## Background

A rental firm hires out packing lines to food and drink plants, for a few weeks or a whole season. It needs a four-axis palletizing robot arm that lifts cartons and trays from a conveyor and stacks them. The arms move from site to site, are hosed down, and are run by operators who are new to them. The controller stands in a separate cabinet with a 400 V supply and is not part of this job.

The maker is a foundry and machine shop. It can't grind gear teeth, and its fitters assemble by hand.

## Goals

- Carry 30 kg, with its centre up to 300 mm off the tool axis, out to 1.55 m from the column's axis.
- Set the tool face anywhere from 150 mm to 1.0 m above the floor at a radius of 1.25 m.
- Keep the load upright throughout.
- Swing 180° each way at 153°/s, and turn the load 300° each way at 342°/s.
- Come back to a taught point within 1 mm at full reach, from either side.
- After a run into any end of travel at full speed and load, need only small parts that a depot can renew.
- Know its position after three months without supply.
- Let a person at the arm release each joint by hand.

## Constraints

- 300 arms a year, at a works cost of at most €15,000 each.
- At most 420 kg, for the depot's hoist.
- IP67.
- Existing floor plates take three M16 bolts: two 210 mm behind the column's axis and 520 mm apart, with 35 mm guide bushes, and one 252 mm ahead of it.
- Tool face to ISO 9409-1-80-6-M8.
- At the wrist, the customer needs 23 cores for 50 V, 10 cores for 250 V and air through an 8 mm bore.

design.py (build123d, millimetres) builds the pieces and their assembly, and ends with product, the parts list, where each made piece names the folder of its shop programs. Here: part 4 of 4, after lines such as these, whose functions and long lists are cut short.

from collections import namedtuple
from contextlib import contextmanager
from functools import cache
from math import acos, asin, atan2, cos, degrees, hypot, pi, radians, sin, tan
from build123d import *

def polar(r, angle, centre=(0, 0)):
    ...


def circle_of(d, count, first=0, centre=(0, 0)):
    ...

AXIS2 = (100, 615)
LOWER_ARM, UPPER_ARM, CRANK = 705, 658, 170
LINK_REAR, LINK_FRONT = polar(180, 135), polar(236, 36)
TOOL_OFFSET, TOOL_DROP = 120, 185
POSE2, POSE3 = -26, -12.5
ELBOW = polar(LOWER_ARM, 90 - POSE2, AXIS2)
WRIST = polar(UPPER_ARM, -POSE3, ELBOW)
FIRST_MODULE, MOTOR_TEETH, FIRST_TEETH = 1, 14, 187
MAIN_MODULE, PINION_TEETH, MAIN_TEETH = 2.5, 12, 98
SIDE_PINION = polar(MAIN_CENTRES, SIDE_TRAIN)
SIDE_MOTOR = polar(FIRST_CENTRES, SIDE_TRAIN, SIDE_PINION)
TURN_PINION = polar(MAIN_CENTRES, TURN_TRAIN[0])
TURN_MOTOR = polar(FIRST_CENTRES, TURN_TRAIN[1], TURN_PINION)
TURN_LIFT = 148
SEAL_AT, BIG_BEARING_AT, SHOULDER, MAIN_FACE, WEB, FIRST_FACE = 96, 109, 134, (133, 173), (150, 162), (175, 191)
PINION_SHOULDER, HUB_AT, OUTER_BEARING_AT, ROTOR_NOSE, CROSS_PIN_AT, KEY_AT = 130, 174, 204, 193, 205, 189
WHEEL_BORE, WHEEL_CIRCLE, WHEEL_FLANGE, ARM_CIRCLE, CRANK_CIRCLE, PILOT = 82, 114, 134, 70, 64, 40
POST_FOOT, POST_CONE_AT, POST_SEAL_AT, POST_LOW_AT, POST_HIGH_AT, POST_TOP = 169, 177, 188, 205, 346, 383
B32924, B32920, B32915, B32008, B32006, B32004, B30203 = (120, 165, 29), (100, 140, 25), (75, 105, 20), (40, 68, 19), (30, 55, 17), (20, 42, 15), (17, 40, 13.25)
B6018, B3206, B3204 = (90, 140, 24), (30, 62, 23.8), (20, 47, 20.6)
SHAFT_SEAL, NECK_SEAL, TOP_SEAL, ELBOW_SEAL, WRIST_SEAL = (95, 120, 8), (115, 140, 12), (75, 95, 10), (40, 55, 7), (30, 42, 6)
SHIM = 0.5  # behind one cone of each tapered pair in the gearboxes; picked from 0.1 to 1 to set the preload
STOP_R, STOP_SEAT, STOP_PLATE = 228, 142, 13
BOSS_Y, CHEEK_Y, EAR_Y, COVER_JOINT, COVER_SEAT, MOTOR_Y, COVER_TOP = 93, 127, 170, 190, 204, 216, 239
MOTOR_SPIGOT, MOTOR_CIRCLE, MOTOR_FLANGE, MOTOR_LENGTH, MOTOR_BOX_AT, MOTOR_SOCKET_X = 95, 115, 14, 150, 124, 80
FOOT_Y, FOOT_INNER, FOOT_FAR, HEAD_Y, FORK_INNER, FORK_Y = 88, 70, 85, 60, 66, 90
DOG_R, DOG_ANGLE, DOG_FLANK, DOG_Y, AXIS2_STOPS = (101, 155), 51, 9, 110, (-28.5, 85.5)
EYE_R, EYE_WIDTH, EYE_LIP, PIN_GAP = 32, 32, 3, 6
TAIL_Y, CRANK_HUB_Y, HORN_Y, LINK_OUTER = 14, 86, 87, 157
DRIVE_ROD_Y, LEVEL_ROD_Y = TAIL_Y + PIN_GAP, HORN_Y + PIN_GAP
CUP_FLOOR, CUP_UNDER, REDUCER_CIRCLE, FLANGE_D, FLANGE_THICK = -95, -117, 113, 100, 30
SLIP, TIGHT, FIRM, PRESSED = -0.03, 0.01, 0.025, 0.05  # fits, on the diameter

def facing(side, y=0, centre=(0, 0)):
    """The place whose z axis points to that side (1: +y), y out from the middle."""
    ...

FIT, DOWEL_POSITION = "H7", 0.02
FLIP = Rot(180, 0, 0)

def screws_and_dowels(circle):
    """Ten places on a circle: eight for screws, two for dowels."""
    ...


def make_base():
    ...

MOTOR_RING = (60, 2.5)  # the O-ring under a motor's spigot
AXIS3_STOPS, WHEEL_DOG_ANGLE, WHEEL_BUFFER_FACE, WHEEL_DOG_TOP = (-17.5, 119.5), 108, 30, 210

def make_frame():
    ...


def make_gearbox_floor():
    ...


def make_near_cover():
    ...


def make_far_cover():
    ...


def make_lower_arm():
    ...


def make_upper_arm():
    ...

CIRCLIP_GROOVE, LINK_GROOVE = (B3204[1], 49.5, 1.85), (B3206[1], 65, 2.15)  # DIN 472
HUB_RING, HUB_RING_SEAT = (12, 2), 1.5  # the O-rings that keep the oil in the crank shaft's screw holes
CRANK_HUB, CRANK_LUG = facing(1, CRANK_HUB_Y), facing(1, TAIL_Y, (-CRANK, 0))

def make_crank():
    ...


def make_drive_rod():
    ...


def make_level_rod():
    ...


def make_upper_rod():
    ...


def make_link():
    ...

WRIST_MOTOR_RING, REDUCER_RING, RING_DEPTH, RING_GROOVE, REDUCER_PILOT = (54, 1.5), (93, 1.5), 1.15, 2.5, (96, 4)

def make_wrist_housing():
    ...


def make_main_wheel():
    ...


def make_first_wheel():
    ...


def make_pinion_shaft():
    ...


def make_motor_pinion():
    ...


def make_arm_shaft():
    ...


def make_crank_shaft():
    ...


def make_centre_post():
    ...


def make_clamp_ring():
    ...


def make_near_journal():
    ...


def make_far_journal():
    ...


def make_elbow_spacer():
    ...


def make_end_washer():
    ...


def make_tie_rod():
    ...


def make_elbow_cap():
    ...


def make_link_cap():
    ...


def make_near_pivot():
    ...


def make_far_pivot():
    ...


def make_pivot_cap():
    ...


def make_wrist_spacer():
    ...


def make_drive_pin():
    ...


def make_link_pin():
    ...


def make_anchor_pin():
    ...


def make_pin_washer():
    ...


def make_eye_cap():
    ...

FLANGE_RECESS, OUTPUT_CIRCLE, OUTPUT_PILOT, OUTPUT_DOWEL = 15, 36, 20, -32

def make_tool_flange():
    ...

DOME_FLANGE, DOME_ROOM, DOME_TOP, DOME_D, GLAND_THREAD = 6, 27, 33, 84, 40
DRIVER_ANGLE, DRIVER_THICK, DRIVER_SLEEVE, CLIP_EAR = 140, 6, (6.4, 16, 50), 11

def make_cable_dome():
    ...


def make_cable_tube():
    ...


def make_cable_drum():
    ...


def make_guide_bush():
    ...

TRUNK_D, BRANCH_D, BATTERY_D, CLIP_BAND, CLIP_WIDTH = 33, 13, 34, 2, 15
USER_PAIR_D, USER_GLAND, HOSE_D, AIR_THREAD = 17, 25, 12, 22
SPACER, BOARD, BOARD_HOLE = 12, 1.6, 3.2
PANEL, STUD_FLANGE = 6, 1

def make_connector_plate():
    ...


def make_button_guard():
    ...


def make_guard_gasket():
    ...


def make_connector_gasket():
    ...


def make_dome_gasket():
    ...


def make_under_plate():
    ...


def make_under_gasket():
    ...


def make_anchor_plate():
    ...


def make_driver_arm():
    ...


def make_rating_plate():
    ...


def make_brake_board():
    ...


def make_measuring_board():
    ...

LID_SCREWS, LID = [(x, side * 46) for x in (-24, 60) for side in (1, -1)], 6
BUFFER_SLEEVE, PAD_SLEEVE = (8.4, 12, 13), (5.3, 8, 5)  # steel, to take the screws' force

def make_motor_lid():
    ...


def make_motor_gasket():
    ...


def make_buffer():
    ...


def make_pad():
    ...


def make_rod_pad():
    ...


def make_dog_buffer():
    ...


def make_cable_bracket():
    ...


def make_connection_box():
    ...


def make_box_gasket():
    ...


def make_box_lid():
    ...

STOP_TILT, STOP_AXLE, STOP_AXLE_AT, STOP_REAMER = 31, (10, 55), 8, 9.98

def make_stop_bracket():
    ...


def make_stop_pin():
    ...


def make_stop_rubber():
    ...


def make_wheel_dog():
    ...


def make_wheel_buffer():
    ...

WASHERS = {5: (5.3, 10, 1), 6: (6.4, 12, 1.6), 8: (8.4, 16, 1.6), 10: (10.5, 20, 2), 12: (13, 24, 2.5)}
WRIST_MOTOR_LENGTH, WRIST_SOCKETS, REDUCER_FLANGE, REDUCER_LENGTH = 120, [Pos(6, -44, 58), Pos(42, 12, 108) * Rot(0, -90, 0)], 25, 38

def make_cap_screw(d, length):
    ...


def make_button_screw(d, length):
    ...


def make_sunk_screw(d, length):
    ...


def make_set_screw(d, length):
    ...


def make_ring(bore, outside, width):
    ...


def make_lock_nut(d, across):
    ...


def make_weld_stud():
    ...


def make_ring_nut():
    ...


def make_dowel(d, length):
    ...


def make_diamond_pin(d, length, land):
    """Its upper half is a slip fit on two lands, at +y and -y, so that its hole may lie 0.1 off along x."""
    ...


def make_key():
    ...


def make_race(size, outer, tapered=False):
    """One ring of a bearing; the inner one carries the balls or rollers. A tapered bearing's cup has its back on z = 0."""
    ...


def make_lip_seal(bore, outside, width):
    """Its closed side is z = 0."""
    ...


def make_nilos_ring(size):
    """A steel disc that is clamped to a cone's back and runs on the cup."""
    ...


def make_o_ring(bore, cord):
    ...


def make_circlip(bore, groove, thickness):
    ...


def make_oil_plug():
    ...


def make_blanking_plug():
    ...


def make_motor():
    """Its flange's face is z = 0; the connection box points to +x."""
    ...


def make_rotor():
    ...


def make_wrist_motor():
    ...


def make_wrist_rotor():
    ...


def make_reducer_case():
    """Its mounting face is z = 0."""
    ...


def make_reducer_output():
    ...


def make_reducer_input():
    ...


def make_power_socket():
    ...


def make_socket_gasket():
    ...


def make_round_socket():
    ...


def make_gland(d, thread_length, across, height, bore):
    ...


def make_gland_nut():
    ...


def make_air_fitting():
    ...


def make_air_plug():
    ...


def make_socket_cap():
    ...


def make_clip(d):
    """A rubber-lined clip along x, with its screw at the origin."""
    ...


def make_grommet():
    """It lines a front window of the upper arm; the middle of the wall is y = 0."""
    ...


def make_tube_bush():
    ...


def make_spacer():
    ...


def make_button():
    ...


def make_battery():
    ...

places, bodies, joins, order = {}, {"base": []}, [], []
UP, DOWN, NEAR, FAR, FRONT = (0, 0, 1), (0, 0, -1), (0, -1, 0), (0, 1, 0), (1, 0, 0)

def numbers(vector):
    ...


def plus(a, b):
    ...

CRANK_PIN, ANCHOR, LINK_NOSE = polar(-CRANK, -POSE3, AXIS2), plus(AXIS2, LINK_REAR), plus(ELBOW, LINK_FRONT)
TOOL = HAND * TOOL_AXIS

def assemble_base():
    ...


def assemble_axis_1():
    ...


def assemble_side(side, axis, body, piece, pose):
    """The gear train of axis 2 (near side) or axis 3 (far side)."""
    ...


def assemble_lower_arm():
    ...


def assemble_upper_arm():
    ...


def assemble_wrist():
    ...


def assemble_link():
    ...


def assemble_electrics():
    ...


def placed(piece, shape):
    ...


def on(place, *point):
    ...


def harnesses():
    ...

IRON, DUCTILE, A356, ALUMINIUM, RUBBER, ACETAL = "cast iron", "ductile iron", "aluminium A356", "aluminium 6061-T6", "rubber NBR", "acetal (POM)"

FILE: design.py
GEAR_STEEL, SHAFT_STEEL, BEARING_STEEL, C45, MILD = "case-hardening steel 16MnCr5", "alloy steel 42CrMo4", "bearing steel 100Cr6", "steel C45", "mild steel S235"
WHITE, BLACK = "#ecece8 paint", "blackened steel"
MAIN_MOTOR = "AC servo motor 400 V 1800 W, 5.7 N m at 3000 rpm, 17 N m peak, 4500 rpm at most, flange 100, IP67, with oil seal on the shaft, resolver, thermistor and 24 V brake"
WRIST_MOTOR = "AC servo motor 400 V 400 W, 1.27 N m at 3000 rpm, 3.8 N m peak, 5000 rpm at most, flange 60, IP67, with oil seal on the shaft, resolver, thermistor and 24 V brake"
REDUCER = "cycloidal reducer 59:1, 58 N m, with moment bearing and seal"


def made(name, material, finish="steel", folder=None, **more):
    return name, {"folder": folder or name.lower().replace(" ", "_"), "material": material, "finish": finish, **more}


def bought(name, what, grams=None, finish=None, **more):
    return name, {"bought": what, **({"grams": grams} if grams else {}), **({"finish": finish} if finish else {}), **more}


def dowelled(face, circle, pilot):
    """The tolerances of a hub's two dowel holes, from its face and its pilot, which stands out (1) or is bored (-1)."""
    return {"datums": [on(face, PILOT / 2 + 3, 0, 0), on(face, PILOT / 2, 0, 2.5 * pilot)],
            "features": [{"at": on(face, x, y, -5), "size": FIT, "position": DOWEL_POSITION} for x, y in screws_and_dowels(circle)[1]]}


def thread(d, pitch, start, length, male=True):
    return {"male": male, "d": d, "pitch": pitch, "from": numbers(start), "to": numbers((*start[:2], start[2] + length))}


def hinge(name, on, moves, at, axis=FAR, **more):
    return {"name": name, "type": "hinge", "on": on, "moves": moves, "at": numbers(at), "axis": list(axis), **more}


def side_point(centre, y=0):
    return numbers((centre[0], y, centre[1]))


def reach(turn, radius, height, flange, seconds):
    x, z = radius - TOOL_OFFSET - AXIS2[0], height + TOOL_DROP - AXIS2[1]
    span, rise = hypot(x, z), degrees(atan2(z, x))
    corner = lambda a, b: degrees(acos((a * a + span * span - b * b) / (2 * a * span)))
    return {"move": {"axis 1": turn, "axis 2": round(90 - rise - corner(LOWER_ARM, UPPER_ARM) - POSE2, 1), "axis 3": round(corner(UPPER_ARM, LOWER_ARM) - rise - POSE3, 1), "axis 4": flange}, "seconds": seconds}


if __name__ == "__main__":
    assemble_base()
    assemble_axis_1()
    assemble_side(-1, 2, "lower arm", "Arm shaft", POSE2)
    assemble_lower_arm()
    assemble_side(1, 3, "crank", "Crank shaft", POSE3)
    assemble_upper_arm()
    assemble_wrist()
    assemble_link()
    assemble_electrics()
    assembly = Compound(children=[
        *placed("Base", make_base()),  # Base
        *placed("Frame", make_frame()),  # Frame
        *placed("Gearbox floor", make_gearbox_floor()),  # Gearbox floor
        *placed("Near cover", make_near_cover()),  # Near cover
        *placed("Far cover", make_far_cover()),  # Far cover
        *placed("Lower arm", make_lower_arm()),  # Lower arm
        *placed("Upper arm", make_upper_arm()),  # Upper arm
        *placed("Crank", make_crank()),  # Crank
        *placed("Drive rod", make_drive_rod()),  # Drive rod
        *placed("Level rod", make_level_rod()),  # Level rod
        *placed("Upper rod", make_upper_rod()),  # Upper rod
        *placed("Link", make_link()),  # Link
        *placed("Wrist housing", make_wrist_housing()),  # Wrist housing
        *placed("Main wheel", make_main_wheel()),  # Main wheel
        *placed("First wheel", make_first_wheel()),  # First wheel
        *placed("Pinion shaft", make_pinion_shaft()),  # Pinion shaft
        *placed("Motor pinion", make_motor_pinion()),  # Motor pinion
        *placed("Arm shaft", make_arm_shaft()),  # Arm shaft
        *placed("Crank shaft", make_crank_shaft()),  # Crank shaft
        *placed("Centre post", make_centre_post()),  # Centre post
        *placed("Cable tube", make_cable_tube()),  # Cable tube
        *placed("Driver arm", make_driver_arm()),  # Driver arm
        *placed("Cable drum", make_cable_drum()),  # Cable drum
        *placed("Clamp ring", make_clamp_ring()),  # Clamp ring
        *placed("Dog buffer", make_dog_buffer()),  # Dog buffer
        *placed("Wheel dog", make_wheel_dog()),  # Wheel dog
        *placed("Wheel buffer", make_wheel_buffer()),  # Wheel buffer
        *placed("Guide bush", make_guide_bush()),  # Guide bush
        *placed("Near journal", make_near_journal()),  # Near journal
        *placed("Far journal", make_far_journal()),  # Far journal
        *placed("Elbow spacer", make_elbow_spacer()),  # Elbow spacer
        *placed("End washer", make_end_washer()),  # End washer
        *placed("Tie rod", make_tie_rod()),  # Tie rod
        *placed("Elbow cap", make_elbow_cap()),  # Elbow cap
        *placed("Link cap", make_link_cap()),  # Link cap
        *placed("Near pivot", make_near_pivot()),  # Near pivot
        *placed("Far pivot", make_far_pivot()),  # Far pivot
        *placed("Pivot cap", make_pivot_cap()),  # Pivot cap
        *placed("Wrist spacer", make_wrist_spacer()),  # Wrist spacer
        *placed("Drive pin", make_drive_pin()),  # Drive pin
        *placed("Link pin", make_link_pin()),  # Link pin
        *placed("Anchor pin", make_anchor_pin()),  # Anchor pin
        *placed("Black pin washer", make_pin_washer()),  # Black pin washer
        *placed("White pin washer", make_pin_washer()),  # White pin washer
        *placed("Black eye cap", make_eye_cap()),  # Black eye cap
        *placed("White eye cap", make_eye_cap()),  # White eye cap
        *placed("Tool flange", make_tool_flange()),  # Tool flange
        *placed("Stop pin", make_stop_pin()),  # Stop pin
        *placed("Stop rubber", make_stop_rubber()),  # Stop rubber
        *placed("Stop bracket", make_stop_bracket()),  # Stop bracket
        *placed("Connector plate", make_connector_plate()),  # Connector plate
        *placed("Button guard", make_button_guard()),  # Button guard
        *placed("Guard gasket", make_guard_gasket()),  # Guard gasket
        *placed("Connector gasket", make_connector_gasket()),  # Connector gasket
        *placed("Dome gasket", make_dome_gasket()),  # Dome gasket
        *placed("Motor gasket", make_motor_gasket()),  # Motor gasket
        *placed("Box gasket", make_box_gasket()),  # Box gasket
        *placed("Under plate", make_under_plate()),  # Under plate
        *placed("Under gasket", make_under_gasket()),  # Under gasket
        *placed("Anchor plate", make_anchor_plate()),  # Anchor plate
        *placed("Rating plate", make_rating_plate()),  # Rating plate
        *placed("Cable dome", make_cable_dome()),  # Cable dome
        *placed("Cable bracket", make_cable_bracket()),  # Cable bracket
        *placed("Motor lid", make_motor_lid()),  # Motor lid
        *placed("Buffer", make_buffer()),  # Buffer
        *placed("Pad", make_pad()),  # Pad
        *placed("Rod pad", make_rod_pad()),  # Rod pad
        *placed("Connection box", make_connection_box()),  # Connection box
        *placed("Box lid", make_box_lid()),  # Box lid
        *placed("Brake board", make_brake_board()),  # Brake board
        *placed("Measuring board", make_measuring_board()),  # Measuring board
        *placed("Motor", make_motor()),  # Motor
        *placed("Rotor", make_rotor()),  # Rotor
        *placed("Wrist motor", make_wrist_motor()),  # Wrist motor
        *placed("Wrist rotor", make_wrist_rotor()),  # Wrist rotor
        *placed("Reducer case", make_reducer_case()),  # Reducer case
        *placed("Reducer output", make_reducer_output()),  # Reducer output
        *placed("Reducer input", make_reducer_input()),  # Reducer input
        *placed("Neck bearing inner", make_race(B32924, False, True)),  # Neck bearing inner
        *placed("Neck bearing outer", make_race(B32924, True, True)),  # Neck bearing outer
        *placed("Top bearing inner", make_race(B32915, False, True)),  # Top bearing inner
        *placed("Top bearing outer", make_race(B32915, True, True)),  # Top bearing outer
        *placed("Shaft bearing inner", make_race(B32920, False, True)),  # Shaft bearing inner
        *placed("Shaft bearing outer", make_race(B32920, True, True)),  # Shaft bearing outer
        *placed("Cover bearing inner", make_race(B32008, False, True)),  # Cover bearing inner
        *placed("Cover bearing outer", make_race(B32008, True, True)),  # Cover bearing outer
        *placed("Pinion bearing inner", make_race(B30203, False, True)),  # Pinion bearing inner
        *placed("Pinion bearing outer", make_race(B30203, True, True)),  # Pinion bearing outer
        *placed("Elbow bearing inner", make_race(B32006, False, True)),  # Elbow bearing inner
        *placed("Elbow bearing outer", make_race(B32006, True, True)),  # Elbow bearing outer
        *placed("Foot bearing inner", make_race(B6018, False)),  # Foot bearing inner
        *placed("Foot bearing outer", make_race(B6018, True)),  # Foot bearing outer
        *placed("Link bearing inner", make_race(B3206, False)),  # Link bearing inner
        *placed("Link bearing outer", make_race(B3206, True)),  # Link bearing outer
        *placed("Eye bearing inner", make_race(B3204, False)),  # Eye bearing inner
        *placed("Eye bearing outer", make_race(B3204, True)),  # Eye bearing outer
        *placed("Wrist bearing inner", make_race(B32004, False, True)),  # Wrist bearing inner
        *placed("Wrist bearing outer", make_race(B32004, True, True)),  # Wrist bearing outer
        *placed("Neck seal", make_lip_seal(*NECK_SEAL)),  # Neck seal
        *placed("Top seal", make_lip_seal(*TOP_SEAL)),  # Top seal
        *placed("Shaft seal", make_lip_seal(*SHAFT_SEAL)),  # Shaft seal
        *placed("Elbow seal", make_lip_seal(*ELBOW_SEAL)),  # Elbow seal
        *placed("Wrist seal", make_lip_seal(*WRIST_SEAL)),  # Wrist seal
        *placed("Post Nilos ring", make_nilos_ring(B32915)),  # Post Nilos ring
        *placed("Pinion Nilos ring", make_nilos_ring(B30203)),  # Pinion Nilos ring
        *placed("Pinion shim", make_ring(17.1, 24, SHIM)),  # Pinion shim
        *placed("Shaft shim", make_ring(40.1, 50, SHIM)),  # Shaft shim
        *placed("Post shim", make_ring(75.1, 95, SHIM)),  # Post shim
        *placed("Buffer sleeve", make_ring(*BUFFER_SLEEVE)),  # Buffer sleeve
        *placed("Driver sleeve", make_ring(*DRIVER_SLEEVE)),  # Driver sleeve
        *placed("Pad sleeve", make_ring(*PAD_SLEEVE)),  # Pad sleeve
        *placed("Button O ring", make_o_ring(8, 2)),  # Button O ring
        *placed("Motor O ring", make_o_ring(*MOTOR_RING)),  # Motor O ring
        *placed("Wrist motor O ring", make_o_ring(*WRIST_MOTOR_RING)),  # Wrist motor O ring
        *placed("Reducer O ring", make_o_ring(*REDUCER_RING)),  # Reducer O ring
        *placed("Hub O ring", make_o_ring(*HUB_RING)),  # Hub O ring
        *placed("Circlip", make_circlip(*CIRCLIP_GROOVE[:2], 1.75)),  # Circlip
        *placed("Link circlip", make_circlip(*LINK_GROOVE[:2], 2)),  # Link circlip
        *placed("Key", make_key()),  # Key
        *placed("Spring pin", make_dowel(4, 22)),  # Spring pin
        *placed("Stop axle", make_dowel(STOP_AXLE[0] + TIGHT, STOP_AXLE[1])),  # Stop axle
        *placed("Dowel 10x22", make_dowel(10, 22)),  # Dowel 10x22
        *placed("Dowel 8x24", make_dowel(8, 24)),  # Dowel 8x24
        *placed("Diamond pin", make_diamond_pin(8, 24, 1.2)),  # Diamond pin
        *placed("Ring nut", make_ring_nut()),  # Ring nut
        *placed("Lock nut M5", make_lock_nut(5, 8)),  # Lock nut M5
        *placed("Lock nut M12", make_lock_nut(12, 18)),  # Lock nut M12
        *placed("Washer M5", make_ring(*WASHERS[5])),  # Washer M5
        *placed("Washer M6", make_ring(*WASHERS[6])),  # Washer M6
        *placed("Washer M8", make_ring(*WASHERS[8])),  # Washer M8
        *placed("Washer M10", make_ring(*WASHERS[10])),  # Washer M10
        *placed("Washer M12", make_ring(*WASHERS[12])),  # Washer M12
        *placed("Oil plug", make_oil_plug()),  # Oil plug
        *placed("Blanking plug", make_blanking_plug()),  # Blanking plug
        *placed("Socket gasket", make_socket_gasket()),  # Socket gasket
        *placed("Power socket", make_power_socket()),  # Power socket
        *placed("Measuring socket", make_round_socket()),  # Measuring socket
        *placed("User signal socket", make_round_socket()),  # User signal socket
        *placed("User power socket", make_round_socket()),  # User power socket
        *placed("Trunk gland", make_gland(GLAND_THREAD, 13, 46, 30, TRUNK_D)),  # Trunk gland
        *placed("Gland nut", make_gland_nut()),  # Gland nut
        *placed("Wrist gland", make_gland(USER_GLAND, 8, 29, 22, USER_PAIR_D)),  # Wrist gland
        *placed("Air fitting", make_air_fitting()),  # Air fitting
        *placed("Air plug", make_air_plug()),  # Air plug
        *placed("Socket cap", make_socket_cap()),  # Socket cap
        *placed("Trunk clip", make_clip(TRUNK_D)),  # Trunk clip
        *placed("Branch clip", make_clip(BRANCH_D)),  # Branch clip
        *placed("Battery clip", make_clip(BATTERY_D)),  # Battery clip
        *placed("Grommet", make_grommet()),  # Grommet
        *placed("Tube bush", make_tube_bush()),  # Tube bush
        *placed("Spacer", make_spacer()),  # Spacer
        *placed("Brake button", make_button()),  # Brake button
        *placed("Battery", make_battery()),  # Battery
        *placed("Buffer screw M8x30", make_cap_screw(8, 30)),  # Buffer screw M8x30
        *placed("Button screw M5x12", make_button_screw(5, 12)),  # Button screw M5x12
        *placed("Button screw M6x14", make_button_screw(6, 14)),  # Button screw M6x14
        *placed("Button screw M6x16", make_button_screw(6, 16)),  # Button screw M6x16
        *placed("Button screw M6x20", make_button_screw(6, 20)),  # Button screw M6x20
        *placed("Button screw M8x20", make_button_screw(8, 20)),  # Button screw M8x20
        *placed("Earth stud", make_weld_stud()),  # Earth stud
        *placed("Earth screw M6x12", make_cap_screw(6, 12)),  # Earth screw M6x12
        *placed("Screw M3x6", make_cap_screw(3, 6)),  # Screw M3x6
        *placed("Screw M4x10", make_cap_screw(4, 10)),  # Screw M4x10
        *placed("Screw M4x16", make_cap_screw(4, 16)),  # Screw M4x16
        *placed("Screw M4x50", make_cap_screw(4, 50)),  # Screw M4x50
        *placed("Screw M5x16", make_cap_screw(5, 16)),  # Screw M5x16
        *placed("Screw M5x35", make_cap_screw(5, 35)),  # Screw M5x35
        *placed("Screw M6x12", make_cap_screw(6, 12)),  # Screw M6x12
        *placed("Screw M6x20", make_cap_screw(6, 20)),  # Screw M6x20
        *placed("Screw M6x25", make_cap_screw(6, 25)),  # Screw M6x25
        *placed("Screw M6x60", make_cap_screw(6, 60)),  # Screw M6x60
        *placed("Screw M8x25", make_cap_screw(8, 25)),  # Screw M8x25
        *placed("Screw M8x70", make_cap_screw(8, 70)),  # Screw M8x70
        *placed("Screw M10x25", make_cap_screw(10, 25)),  # Screw M10x25
        *placed("Screw M10x30", make_cap_screw(10, 30)),  # Screw M10x30
        *placed("Screw M10x35", make_cap_screw(10, 35)),  # Screw M10x35
        *placed("Screw M10x100", make_cap_screw(10, 100)),  # Screw M10x100
        *placed("Screw M12x35", make_cap_screw(12, 35)),  # Screw M12x35
        *placed("Screw M12x45", make_cap_screw(12, 45)),  # Screw M12x45
        *placed("Set screw M6x16", make_set_screw(6, 16)),  # Set screw M6x16
        *placed("Set screw M8x8", make_set_screw(8, 8)),  # Set screw M8x8
        *placed("Sunk screw M4x16", make_sunk_screw(4, 16)),  # Sunk screw M4x16
        *placed("Sunk screw M6x16", make_sunk_screw(6, 16)),  # Sunk screw M6x16
    ])
    DRIVE_PLANE, LEVEL_PLANE = DRIVE_ROD_Y + EYE_WIDTH / 2, LEVEL_ROD_Y + EYE_WIDTH / 2
    TOOL_POINT = numbers((TOOL * Pos(0, 0, -TOOL_DROP)).position)
    product = {
        "name": "Four-axis packing robot, 30 kg",
        "yearly": 300,
        "pieces": dict([
            made("Base", IRON, WHITE),
            made("Frame", DUCTILE, WHITE),
            made("Gearbox floor", DUCTILE, WHITE),
            made("Near cover", IRON, WHITE),
            made("Far cover", IRON, WHITE),
            made("Lower arm", A356, WHITE),
            made("Upper arm", A356, WHITE),
            made("Crank", DUCTILE, WHITE),
            made("Drive rod", DUCTILE, WHITE),
            made("Level rod", DUCTILE, WHITE),
            made("Upper rod", A356, WHITE),
            made("Link", A356, WHITE),
            made("Wrist housing", A356, WHITE),
            made("Main wheel", GEAR_STEEL),
            made("First wheel", GEAR_STEEL),
            made("Pinion shaft", GEAR_STEEL),
            made("Motor pinion", GEAR_STEEL),
            made("Arm shaft", SHAFT_STEEL),
            made("Crank shaft", SHAFT_STEEL),
            made("Centre post", SHAFT_STEEL),
            made("Cable tube", MILD, "zinc steel"),
            made("Driver arm", MILD, "zinc steel"),
            made("Cable drum", MILD, "zinc steel"),
            made("Clamp ring", C45, BLACK),
            made("Dog buffer", "TPU", "white plastic"),
            made("Wheel dog", DUCTILE),
            made("Wheel buffer", "TPU", "white plastic"),
            made("Guide bush", ACETAL, "white plastic"),
            made("Near journal", SHAFT_STEEL),
            made("Far journal", SHAFT_STEEL),
            made("Elbow spacer", C45, BLACK),
            made("End washer", C45, BLACK),
            made("Tie rod", SHAFT_STEEL, BLACK),
            made("Elbow cap", ALUMINIUM, WHITE),
            made("Link cap", ALUMINIUM, WHITE),
            made("Near pivot", SHAFT_STEEL, BLACK),
            made("Far pivot", SHAFT_STEEL, BLACK),
            made("Pivot cap", ALUMINIUM, WHITE),
            made("Wrist spacer", C45, BLACK),
            made("Drive pin", SHAFT_STEEL, WHITE),
            made("Link pin", SHAFT_STEEL, WHITE),
            made("Anchor pin", SHAFT_STEEL, WHITE),
            made("Black pin washer", C45, "black paint", "pin_washer"),
            made("White pin washer", C45, WHITE, "pin_washer"),
            made("Black eye cap", ALUMINIUM, "black paint", "eye_cap"),
            made("White eye cap", ALUMINIUM, WHITE, "eye_cap"),
            made("Tool flange", C45, BLACK),
            made("Stop pin", C45, "zinc steel"),
            made("Stop rubber", RUBBER, "black rubber"),
            made("Stop bracket", DUCTILE, "black paint"),
            made("Connector plate", MILD, WHITE),
            made("Button guard", MILD, WHITE),
            made("Guard gasket", RUBBER, "black rubber"),
            made("Connector gasket", RUBBER, "black rubber"),
            made("Dome gasket", RUBBER, "black rubber"),
            made("Motor gasket", RUBBER, "black rubber"),
            made("Box gasket", RUBBER, "black rubber"),
            made("Under plate", MILD, "zinc steel"),
            made("Under gasket", RUBBER, "black rubber"),
            made("Anchor plate", MILD, WHITE),
            made("Rating plate", "aluminium 5052-H32", "black paint"),
            made("Cable dome", ALUMINIUM, WHITE),
            made("Cable bracket", ALUMINIUM, "aluminium"),
            made("Motor lid", ALUMINIUM, WHITE),
            made("Buffer", "TPU", "#c9a23c plastic"),
            made("Pad", "TPU", "black plastic"),
            made("Rod pad", "TPU", "black plastic"),
            made("Connection box", ALUMINIUM, WHITE),
            made("Box lid", ALUMINIUM, WHITE),
            made("Brake board", "FR4", "green plastic"),
            made("Measuring board", "FR4", "green plastic"),
            bought("Motor", MAIN_MOTOR, 6900, WHITE, threads=[thread(4, 0.7, (*p, MOTOR_LENGTH), -12, False) for p in LID_SCREWS]),
            bought("Rotor", MAIN_MOTOR, 1600, "steel"),
            bought("Wrist motor", WRIST_MOTOR, 1400, WHITE),
            bought("Wrist rotor", WRIST_MOTOR, 400, "steel"),
            bought("Reducer case", REDUCER, 1300, WHITE),
            bought("Reducer output", REDUCER, 1100, "steel", threads=[thread(6, 1, (*p, -REDUCER_LENGTH), 12, False) for p in circle_of(OUTPUT_CIRCLE, 6)]),
            bought("Reducer input", REDUCER, 100, "steel"),
            bought("Neck bearing inner", "tapered roller bearing 32924", 756, "steel", material=BEARING_STEEL),
            bought("Neck bearing outer", "tapered roller bearing 32924", 1044, "steel", material=BEARING_STEEL),
            bought("Top bearing inner", "tapered roller bearing 32915", 218, "steel", material=BEARING_STEEL),
            bought("Top bearing outer", "tapered roller bearing 32915", 302, "steel", material=BEARING_STEEL),
            bought("Shaft bearing inner", "tapered roller bearing 32920", 479, "steel", material=BEARING_STEEL),
            bought("Shaft bearing outer", "tapered roller bearing 32920", 661, "steel", material=BEARING_STEEL),
            bought("Cover bearing inner", "tapered roller bearing 32008", 118, "steel", material=BEARING_STEEL),
            bought("Cover bearing outer", "tapered roller bearing 32008", 162, "steel", material=BEARING_STEEL),
            bought("Pinion bearing inner", "tapered roller bearing 30203", 34, "steel", material=BEARING_STEEL),
            bought("Pinion bearing outer", "tapered roller bearing 30203", 46, "steel", material=BEARING_STEEL),
            bought("Elbow bearing inner", "tapered roller bearing 32006", 71, "steel", material=BEARING_STEEL),
            bought("Elbow bearing outer", "tapered roller bearing 32006", 99, "steel", material=BEARING_STEEL),
            bought("Foot bearing inner", "ball bearing 6018-2RS C3", 487, "steel", material=BEARING_STEEL),
            bought("Foot bearing outer", "ball bearing 6018-2RS C3", 673, "steel", material=BEARING_STEEL),
            bought("Link bearing inner", "double-row angular contact ball bearing 3206-2RS", 122, "steel", material=BEARING_STEEL),
            bought("Link bearing outer", "double-row angular contact ball bearing 3206-2RS", 168, "steel", material=BEARING_STEEL),
            bought("Eye bearing inner", "double-row angular contact ball bearing 3204-2RS", 67, "steel", material=BEARING_STEEL),
            bought("Eye bearing outer", "double-row angular contact ball bearing 3204-2RS", 93, "steel", material=BEARING_STEEL),
            bought("Wrist bearing inner", "tapered roller bearing 32004", 42, "steel", material=BEARING_STEEL),
            bought("Wrist bearing outer", "tapered roller bearing 32004", 58, "steel", material=BEARING_STEEL),
            bought("Neck seal", "radial shaft seal 115 x 140 x 12 NBR", 95, "black rubber", material=RUBBER),
            bought("Top seal", "radial shaft seal 75 x 95 x 10 NBR", 40, "black rubber", material=RUBBER),
            bought("Shaft seal", "radial shaft seal 95 x 120 x 8 NBR", 55, "black rubber", material=RUBBER),
            bought("Elbow seal", "radial shaft seal 40 x 55 x 7 NBR", 14, "black rubber", material=RUBBER),
            bought("Wrist seal", "radial shaft seal 30 x 42 x 6 NBR", 8, "black rubber", material=RUBBER),
            bought("Post Nilos ring", "Nilos ring 32915 AV", 10, "zinc steel"),
            bought("Pinion Nilos ring", "Nilos ring 30203 AV", 2, "zinc steel"),
            bought("Pinion shim", "shim washer DIN 988 17 x 24 x 0.5", 1, "steel"),
            bought("Shaft shim", "shim washer DIN 988 40 x 50 x 0.5", 3, "steel"),
            bought("Post shim", "shim washer DIN 988 75 x 95 x 0.5", 10, "steel"),
            bought("Buffer sleeve", "steel spacer sleeve 8.4 x 12 x 13", 6, "zinc steel", material=MILD),
            bought("Driver sleeve", "steel spacer sleeve 6.4 x 16 x 50", 66, "zinc steel", material=MILD),
            bought("Pad sleeve", "steel spacer sleeve 5.3 x 8 x 5", 1, "zinc steel", material=MILD),
            bought("Button O ring", "O-ring 8 x 2 NBR", 0.1, "black rubber", material=RUBBER),
            bought("Motor O ring", "O-ring 60 x 2.5 NBR", 1.2, "black rubber", material=RUBBER),
            bought("Wrist motor O ring", "O-ring 54 x 1.5 NBR", 0.4, "black rubber", material=RUBBER),
            bought("Reducer O ring", "O-ring 93 x 1.5 NBR", 0.6, "black rubber", material=RUBBER),
            bought("Hub O ring", "O-ring 12 x 2 NBR", 0.2, "black rubber", material=RUBBER),
            bought("Circlip", "circlip DIN 472 47 x 1.75", 6, BLACK, material="spring steel", flexible=True),

            bought("Link circlip", "circlip DIN 472 62 x 2", 11, BLACK, material="spring steel", flexible=True),
            bought("Key", "parallel key DIN 6885 A 6 x 6 x 22", 6, "steel"),
            bought("Spring pin", "spring pin ISO 8752 4 x 22", 2, BLACK),
            bought("Stop axle", "hardened pull-out dowel pin ISO 8735 10 m6 x 55", 34, "steel", material=BEARING_STEEL),
            bought("Dowel 10x22", "ISO2338 10x22"),
            bought("Dowel 8x24", "ISO2338 8x24"),
            bought("Diamond pin", "hardened diamond locating pin 8 x 24, without collar", 8, "steel", material=BEARING_STEEL),
            bought("Ring nut", "lock nut KM9, M45 x 1.5", 120, "steel", threads=[thread(45, 1.5, (0, 0, 0), 10, False)]),
            bought("Lock nut M5", "ISO7040 M5"),
            bought("Lock nut M12", "ISO7040 M12"),
            bought("Washer M5", "serrated lock washer DIN 6798 A 5.3", 0.3, "zinc steel"),
            bought("Washer M6", "serrated lock washer DIN 6798 A 6.4", 0.4, "zinc steel"),
            bought("Washer M8", "ISO7089 M8"),
            bought("Washer M10", "ISO7089 M10", finish=WHITE),
            bought("Washer M12", "ISO7089 M12"),
            bought("Oil plug", "screw plug DIN 908 M16 x 1.5 with seal", 24, WHITE, threads=[thread(16, 1.5, (0, 0, 0), -10)]),
            bought("Blanking plug", "blanking plug 20 mm", 4, "black plastic", material="LDPE"),
            bought("Socket gasket", "flange gasket for heavy-duty housings of size 16 B, NBR 2 mm", 4, "black rubber", material=RUBBER),
            bought("Power socket", "heavy-duty panel socket, size 16 B, 32 crimp poles and a leading earth, 500 V 16 A, IP67", 270, "dark grey paint"),
            bought("Measuring socket", "M23 panel socket with O-ring seal, 6 poles, pin 5 bonded to its shell, IP67", 45, "nickel", threads=[thread(20, 1, (0, 0, 0), -9)]),
            bought("User signal socket", "M23 panel socket with O-ring seal, 26 poles, 50 V, IP67", 45, "nickel", threads=[thread(20, 1, (0, 0, 0), -9)]),
            bought("User power socket", "M23 panel socket with O-ring seal, 12 poles, 250 V, earth pin bonded to its shell, IP67", 45, "nickel", threads=[thread(20, 1, (0, 0, 0), -9)]),
            bought("Trunk gland", "cable gland M40 x 1.5 for 24 to 33 mm, IP68", 130, "nickel", threads=[thread(GLAND_THREAD, 1.5, (0, 0, 0), -13)]),
            bought("Gland nut", "lock nut M40 x 1.5 for cable glands", 24, "nickel", threads=[thread(GLAND_THREAD, 1.5, (0, 0, 0), 5, False)]),
            bought("Wrist gland", "cable gland M25 x 1.5 with an insert for two cables of 8 mm, IP68", 18, "white plastic", material="PA6", threads=[thread(USER_GLAND, 1.5, (0, 0, 0), -8)]),
            bought("Air fitting", "bulkhead push-in fitting M22 x 1 for hose of 12 mm outside, with a full 8 mm bore, 10 bar", 70, "nickel", threads=[thread(AIR_THREAD, 1, (0, 0, 0), -26)]),
            bought("Air plug", "blanking plug for push-in fittings of 12 mm", 3, "white plastic", material="LDPE"),
            bought("Socket cap", "push-on dust cap for M23 sockets", 3, "white plastic", material="LDPE"),
            bought("Trunk clip", f"rubber-lined cable clip DIN 3016, {TRUNK_D} x 15", 18, "zinc steel"),
            bought("Branch clip", f"rubber-lined cable clip DIN 3016, {BRANCH_D} x 15", 10, "zinc steel"),
            bought("Battery clip", f"rubber-lined clip DIN 3016, {BATTERY_D} x 15", 22, "zinc steel"),
            bought("Grommet", "open oval grommet 32 x 62 for walls of 7, EPDM", 9, "black rubber", material="rubber EPDM"),
            bought("Tube bush", "cable entry bush for tubes of 52 inside", 8, "black plastic", material="LDPE"),
            bought("Spacer", "hexagon spacer M3 x 12, male and female", 2, "brass", threads=[thread(3, 0.5, (0, 0, 0), -PANEL), thread(3, 0.5, (0, 0, SPACER), -7, False)]),
            bought("Brake button", "sealed push button switch for boards, 60 V 3 A", 3, "black plastic"),
            bought("Battery", "primary lithium battery pack 3.6 V 17 Ah with fuse and leads", 105, "blue plastic"),
            bought("Buffer screw M8x30", "ISO4762 M8x30", finish=BLACK),
            bought("Button screw M5x12", "ISO7380 M5x12"),
            bought("Button screw M6x14", "ISO7380 M6x14"),
            bought("Button screw M6x16", "ISO7380 M6x16"),
            bought("Button screw M6x20", "ISO7380 M6x20", finish=WHITE),
            bought("Button screw M8x20", "ISO7380 M8x20", finish=WHITE),
            bought("Earth stud", "weld stud ISO 13918 PT M5 x 12", 2, "steel", material=MILD, threads=[thread(5, 0.8, (0, 0, STUD_FLANGE), 11)]),
            bought("Earth screw M6x12", "ISO4762 M6x12"),
            bought("Screw M3x6", "ISO4762 M3x6"),
            bought("Screw M4x10", "ISO4762 M4x10"),
            bought("Screw M4x16", "ISO4762 M4x16", finish=WHITE),
            bought("Screw M4x50", "ISO4762 M4x50", finish=WHITE),
            bought("Screw M5x16", "ISO4762 M5x16"),
            bought("Screw M5x35", "ISO4762 M5x35", finish=WHITE),
            bought("Screw M6x12", "ISO4762 M6x12"),
            bought("Screw M6x20", "ISO4762 M6x20", finish=WHITE),
            bought("Screw M6x25", "ISO4762 M6x25"),
            bought("Screw M6x60", "ISO4762 M6x60"),
            bought("Screw M8x25", "ISO4762 M8x25", finish=WHITE),
            bought("Screw M8x70", "ISO4762 M8x70"),
            bought("Screw M10x25", "ISO4762 M10x25"),
            bought("Screw M10x30", "ISO4762 M10x30", finish=WHITE),
            bought("Screw M10x35", "ISO4762 M10x35"),
            bought("Screw M10x100", "ISO4762 M10x100"),
            bought("Screw M12x35", "ISO4762 M12x35", finish="zinc steel"),
            bought("Screw M12x45", "ISO4762 M12x45"),
            bought("Set screw M6x16", "ISO4026 M6x16"),
            bought("Set screw M8x8", "ISO4026 M8x8", finish="zinc steel"),
            bought("Sunk screw M4x16", "ISO10642 M4x16"),
            bought("Sunk screw M6x16", "ISO10642 M6x16"),
        ]),
        "bodies": bodies,
        "joins": joins,
        "joints": [
            hinge("axis 1", "base", "frame", (0, 0, POST_LOW_AT), UP, range=[-180, 180]),
            # The controller keeps axis 3 between 65 degrees behind axis 2 and 52 ahead of it, just short of the pad and the buffer, which stop the arms against each other.
            hinge("axis 2", "frame", "lower arm", side_point(AXIS2, -BIG_BEARING_AT), range=[-28 - POSE2, 85 - POSE2], after={"axis 3": 24 - POSE3}),
            hinge("axis 3", "frame", "crank", side_point(AXIS2, BIG_BEARING_AT), range=[-17 - POSE3, 119 - POSE3], after={"axis 2": 53 - POSE2}),
            hinge("elbow", "lower arm", "upper arm", side_point(ELBOW)),
            hinge("crank pin", "crank", "drive rod", side_point(CRANK_PIN, DRIVE_PLANE)),
            hinge("anchor", "frame", "level rod", side_point(ANCHOR, LEVEL_PLANE)),
            hinge("link pivot", "upper arm", "link", side_point(ELBOW, LEVEL_PLANE)),
            hinge("link nose", "link", "upper rod", side_point(LINK_NOSE, LEVEL_PLANE)),
            hinge("wrist pivot", "upper arm", "wrist", side_point(WRIST)),
            hinge("axis 4", "wrist", "flange", (TOOL * Pos(0, 0, CUP_UNDER)).position, UP, range=[-300, 300]),
            hinge("stop pin", "base", "stop pin", (STOP_R, 0, STOP_SEAT + STOP_AXLE_AT), FRONT, range=[-STOP_TILT, STOP_TILT], holds_by=["Stop rubber-1", "Stop pin-1"]),
            hinge("pinion shaft 1", "frame", "pinion shaft 1", (*TURN_PINION, TURN_LIFT + HUB_AT), UP),
            hinge("rotor 1", "frame", "rotor 1", (*TURN_MOTOR, TURN_LIFT + MOTOR_Y), UP),
            *[hinge(f"{name} {axis}", "frame", f"{name} {axis}", side_point(plus(AXIS2, centre), side * y)) for axis, side in ((2, -1), (3, 1)) for name, centre, y in (("pinion shaft", SIDE_PINION, HUB_AT), ("rotor", SIDE_MOTOR, MOTOR_Y))],
            hinge("rotor 4", "wrist", "rotor 4", (TOOL * Pos(0, 0, CUP_FLOOR)).position, UP),
        ],
        "loops": [
            {"between": ["drive rod", "upper arm"], "at": side_point(polar(-CRANK, -POSE3, ELBOW), DRIVE_PLANE), "axis": FAR},
            {"between": ["level rod", "link"], "at": side_point(plus(ELBOW, LINK_REAR), LEVEL_PLANE), "axis": FAR},
            {"between": ["upper rod", "wrist"], "at": side_point(plus(WRIST, LINK_FRONT), LEVEL_PLANE), "axis": FAR},
        ],
        "couples": [
            *[{"follows": f"pinion shaft {k}", "drive": f"axis {k}", "ratio": way * MAIN_TEETH / PINION_TEETH, "between": [f"Pinion shaft-{k}", f"Main wheel-{k}"]} for k, way in ((1, 1), (2, -1), (3, -1))],
            *[{"follows": f"rotor {k}", "drive": f"pinion shaft {k}", "ratio": -FIRST_TEETH / MOTOR_TEETH, "between": [f"Motor pinion-{k}", f"First wheel-{k}"]} for k in (1, 2, 3)],
            {"follows": "rotor 4", "drive": "axis 4", "ratio": 59, "between": ["Reducer input-1", "Reducer output-1"], "unit": True},
        ],
        "stops": [{"joint": "stop pin", "at": way * STOP_TILT, "between": ["Stop pin-1", "Stop bracket-1"]} for way in (-1, 1)]
                 + [{"joint": "axis 2", "at": angle - POSE2, "between": ["Dog buffer-1", "Frame-1"]} for angle in AXIS2_STOPS]
                 + [{"joint": "axis 3", "at": angle - POSE3, "between": ["Wheel buffer-1", "Far cover-1"]} for angle in AXIS3_STOPS],
        "bends": [["Stop rubber-1", "Stop pin-1"]],
        "followers": [{"joint": "stop pin", "between": ["Stop pin-1", "Gearbox floor-1"], "pushed": True}],  # it does not stay where it is pushed, but springs back upright
        # 5.7 and 17 N m through 109.1 to 1 at 95%. The peak of axis 3 is held to what the drive rod's bearings take, and the wrist is limited by its reducer.
        # With 30 kg, axis 2 needs 480 N m at rest and 960 to reach full speed in 0.25 s; axis 3 needs 270 and 550.
        "drives": [
            *[{"joint": f"axis {k}", "by": [f"Motor-{k}", f"Rotor-{k}"], "rated": 580, "peak": peak, "speed": speed, "brake": True} for k, peak, speed in ((1, 1700, 153), (2, 1700, 175), (3, 900, 153))],
            {"joint": "axis 4", "by": ["Wrist motor-1", "Wrist rotor-1"], "rated": 58, "peak": 117, "speed": 342, "brake": True},
        ],
        "tools": [{"on": "Tool flange-1", "at": TOOL_POINT, "payload_kg": 30}],
        "carries": [{"on": ["Tool flange-1"], "newtons": 300}],
        "tolerances": {"together": [["Main wheel", shaft] for shaft in ("Centre post", "Arm shaft", "Crank shaft")],
                       "Lower arm": dowelled(facing(-1, FOOT_Y), ARM_CIRCLE, -1), "Arm shaft": dowelled(Pos(0, 0, FOOT_Y) * FLIP, ARM_CIRCLE, 1),
                       "Crank": dowelled(CRANK_HUB, CRANK_CIRCLE, -1), "Crank shaft": dowelled(Pos(0, 0, CRANK_HUB_Y) * FLIP, CRANK_CIRCLE, 1)},
        "harnesses": harnesses(),
        "order": order,
        "show": [reach(-90, 1100, 800, 0, 1.2), reach(-90, 1100, 600, 0, 0.5), reach(-90, 1100, 850, 0, 0.5), reach(90, 1250, 850, 300, 1.6),
                 reach(90, 1250, 250, 300, 0.8), reach(90, 1150, 850, 300, 0.7), {"move": {"axis 1": 0, "axis 2": 0, "axis 3": 0, "axis 4": 0}, "seconds": 1.2}],
        "stands": False,  # three M16 bolts hold it to the floor of a fenced cell
        "mounted": ["Base-1"],
        "spec": {"grams": 340000, "volts": 400, "ip": 67, "mates": [["Tool flange-1", "PCD 80"]],
                 "loads": [{"on": "Tool flange-1", "newtons": 300, "way": DOWN, "at": numbers(Vector(TOOL_POINT) + (300, 0, 0))}]},
    }
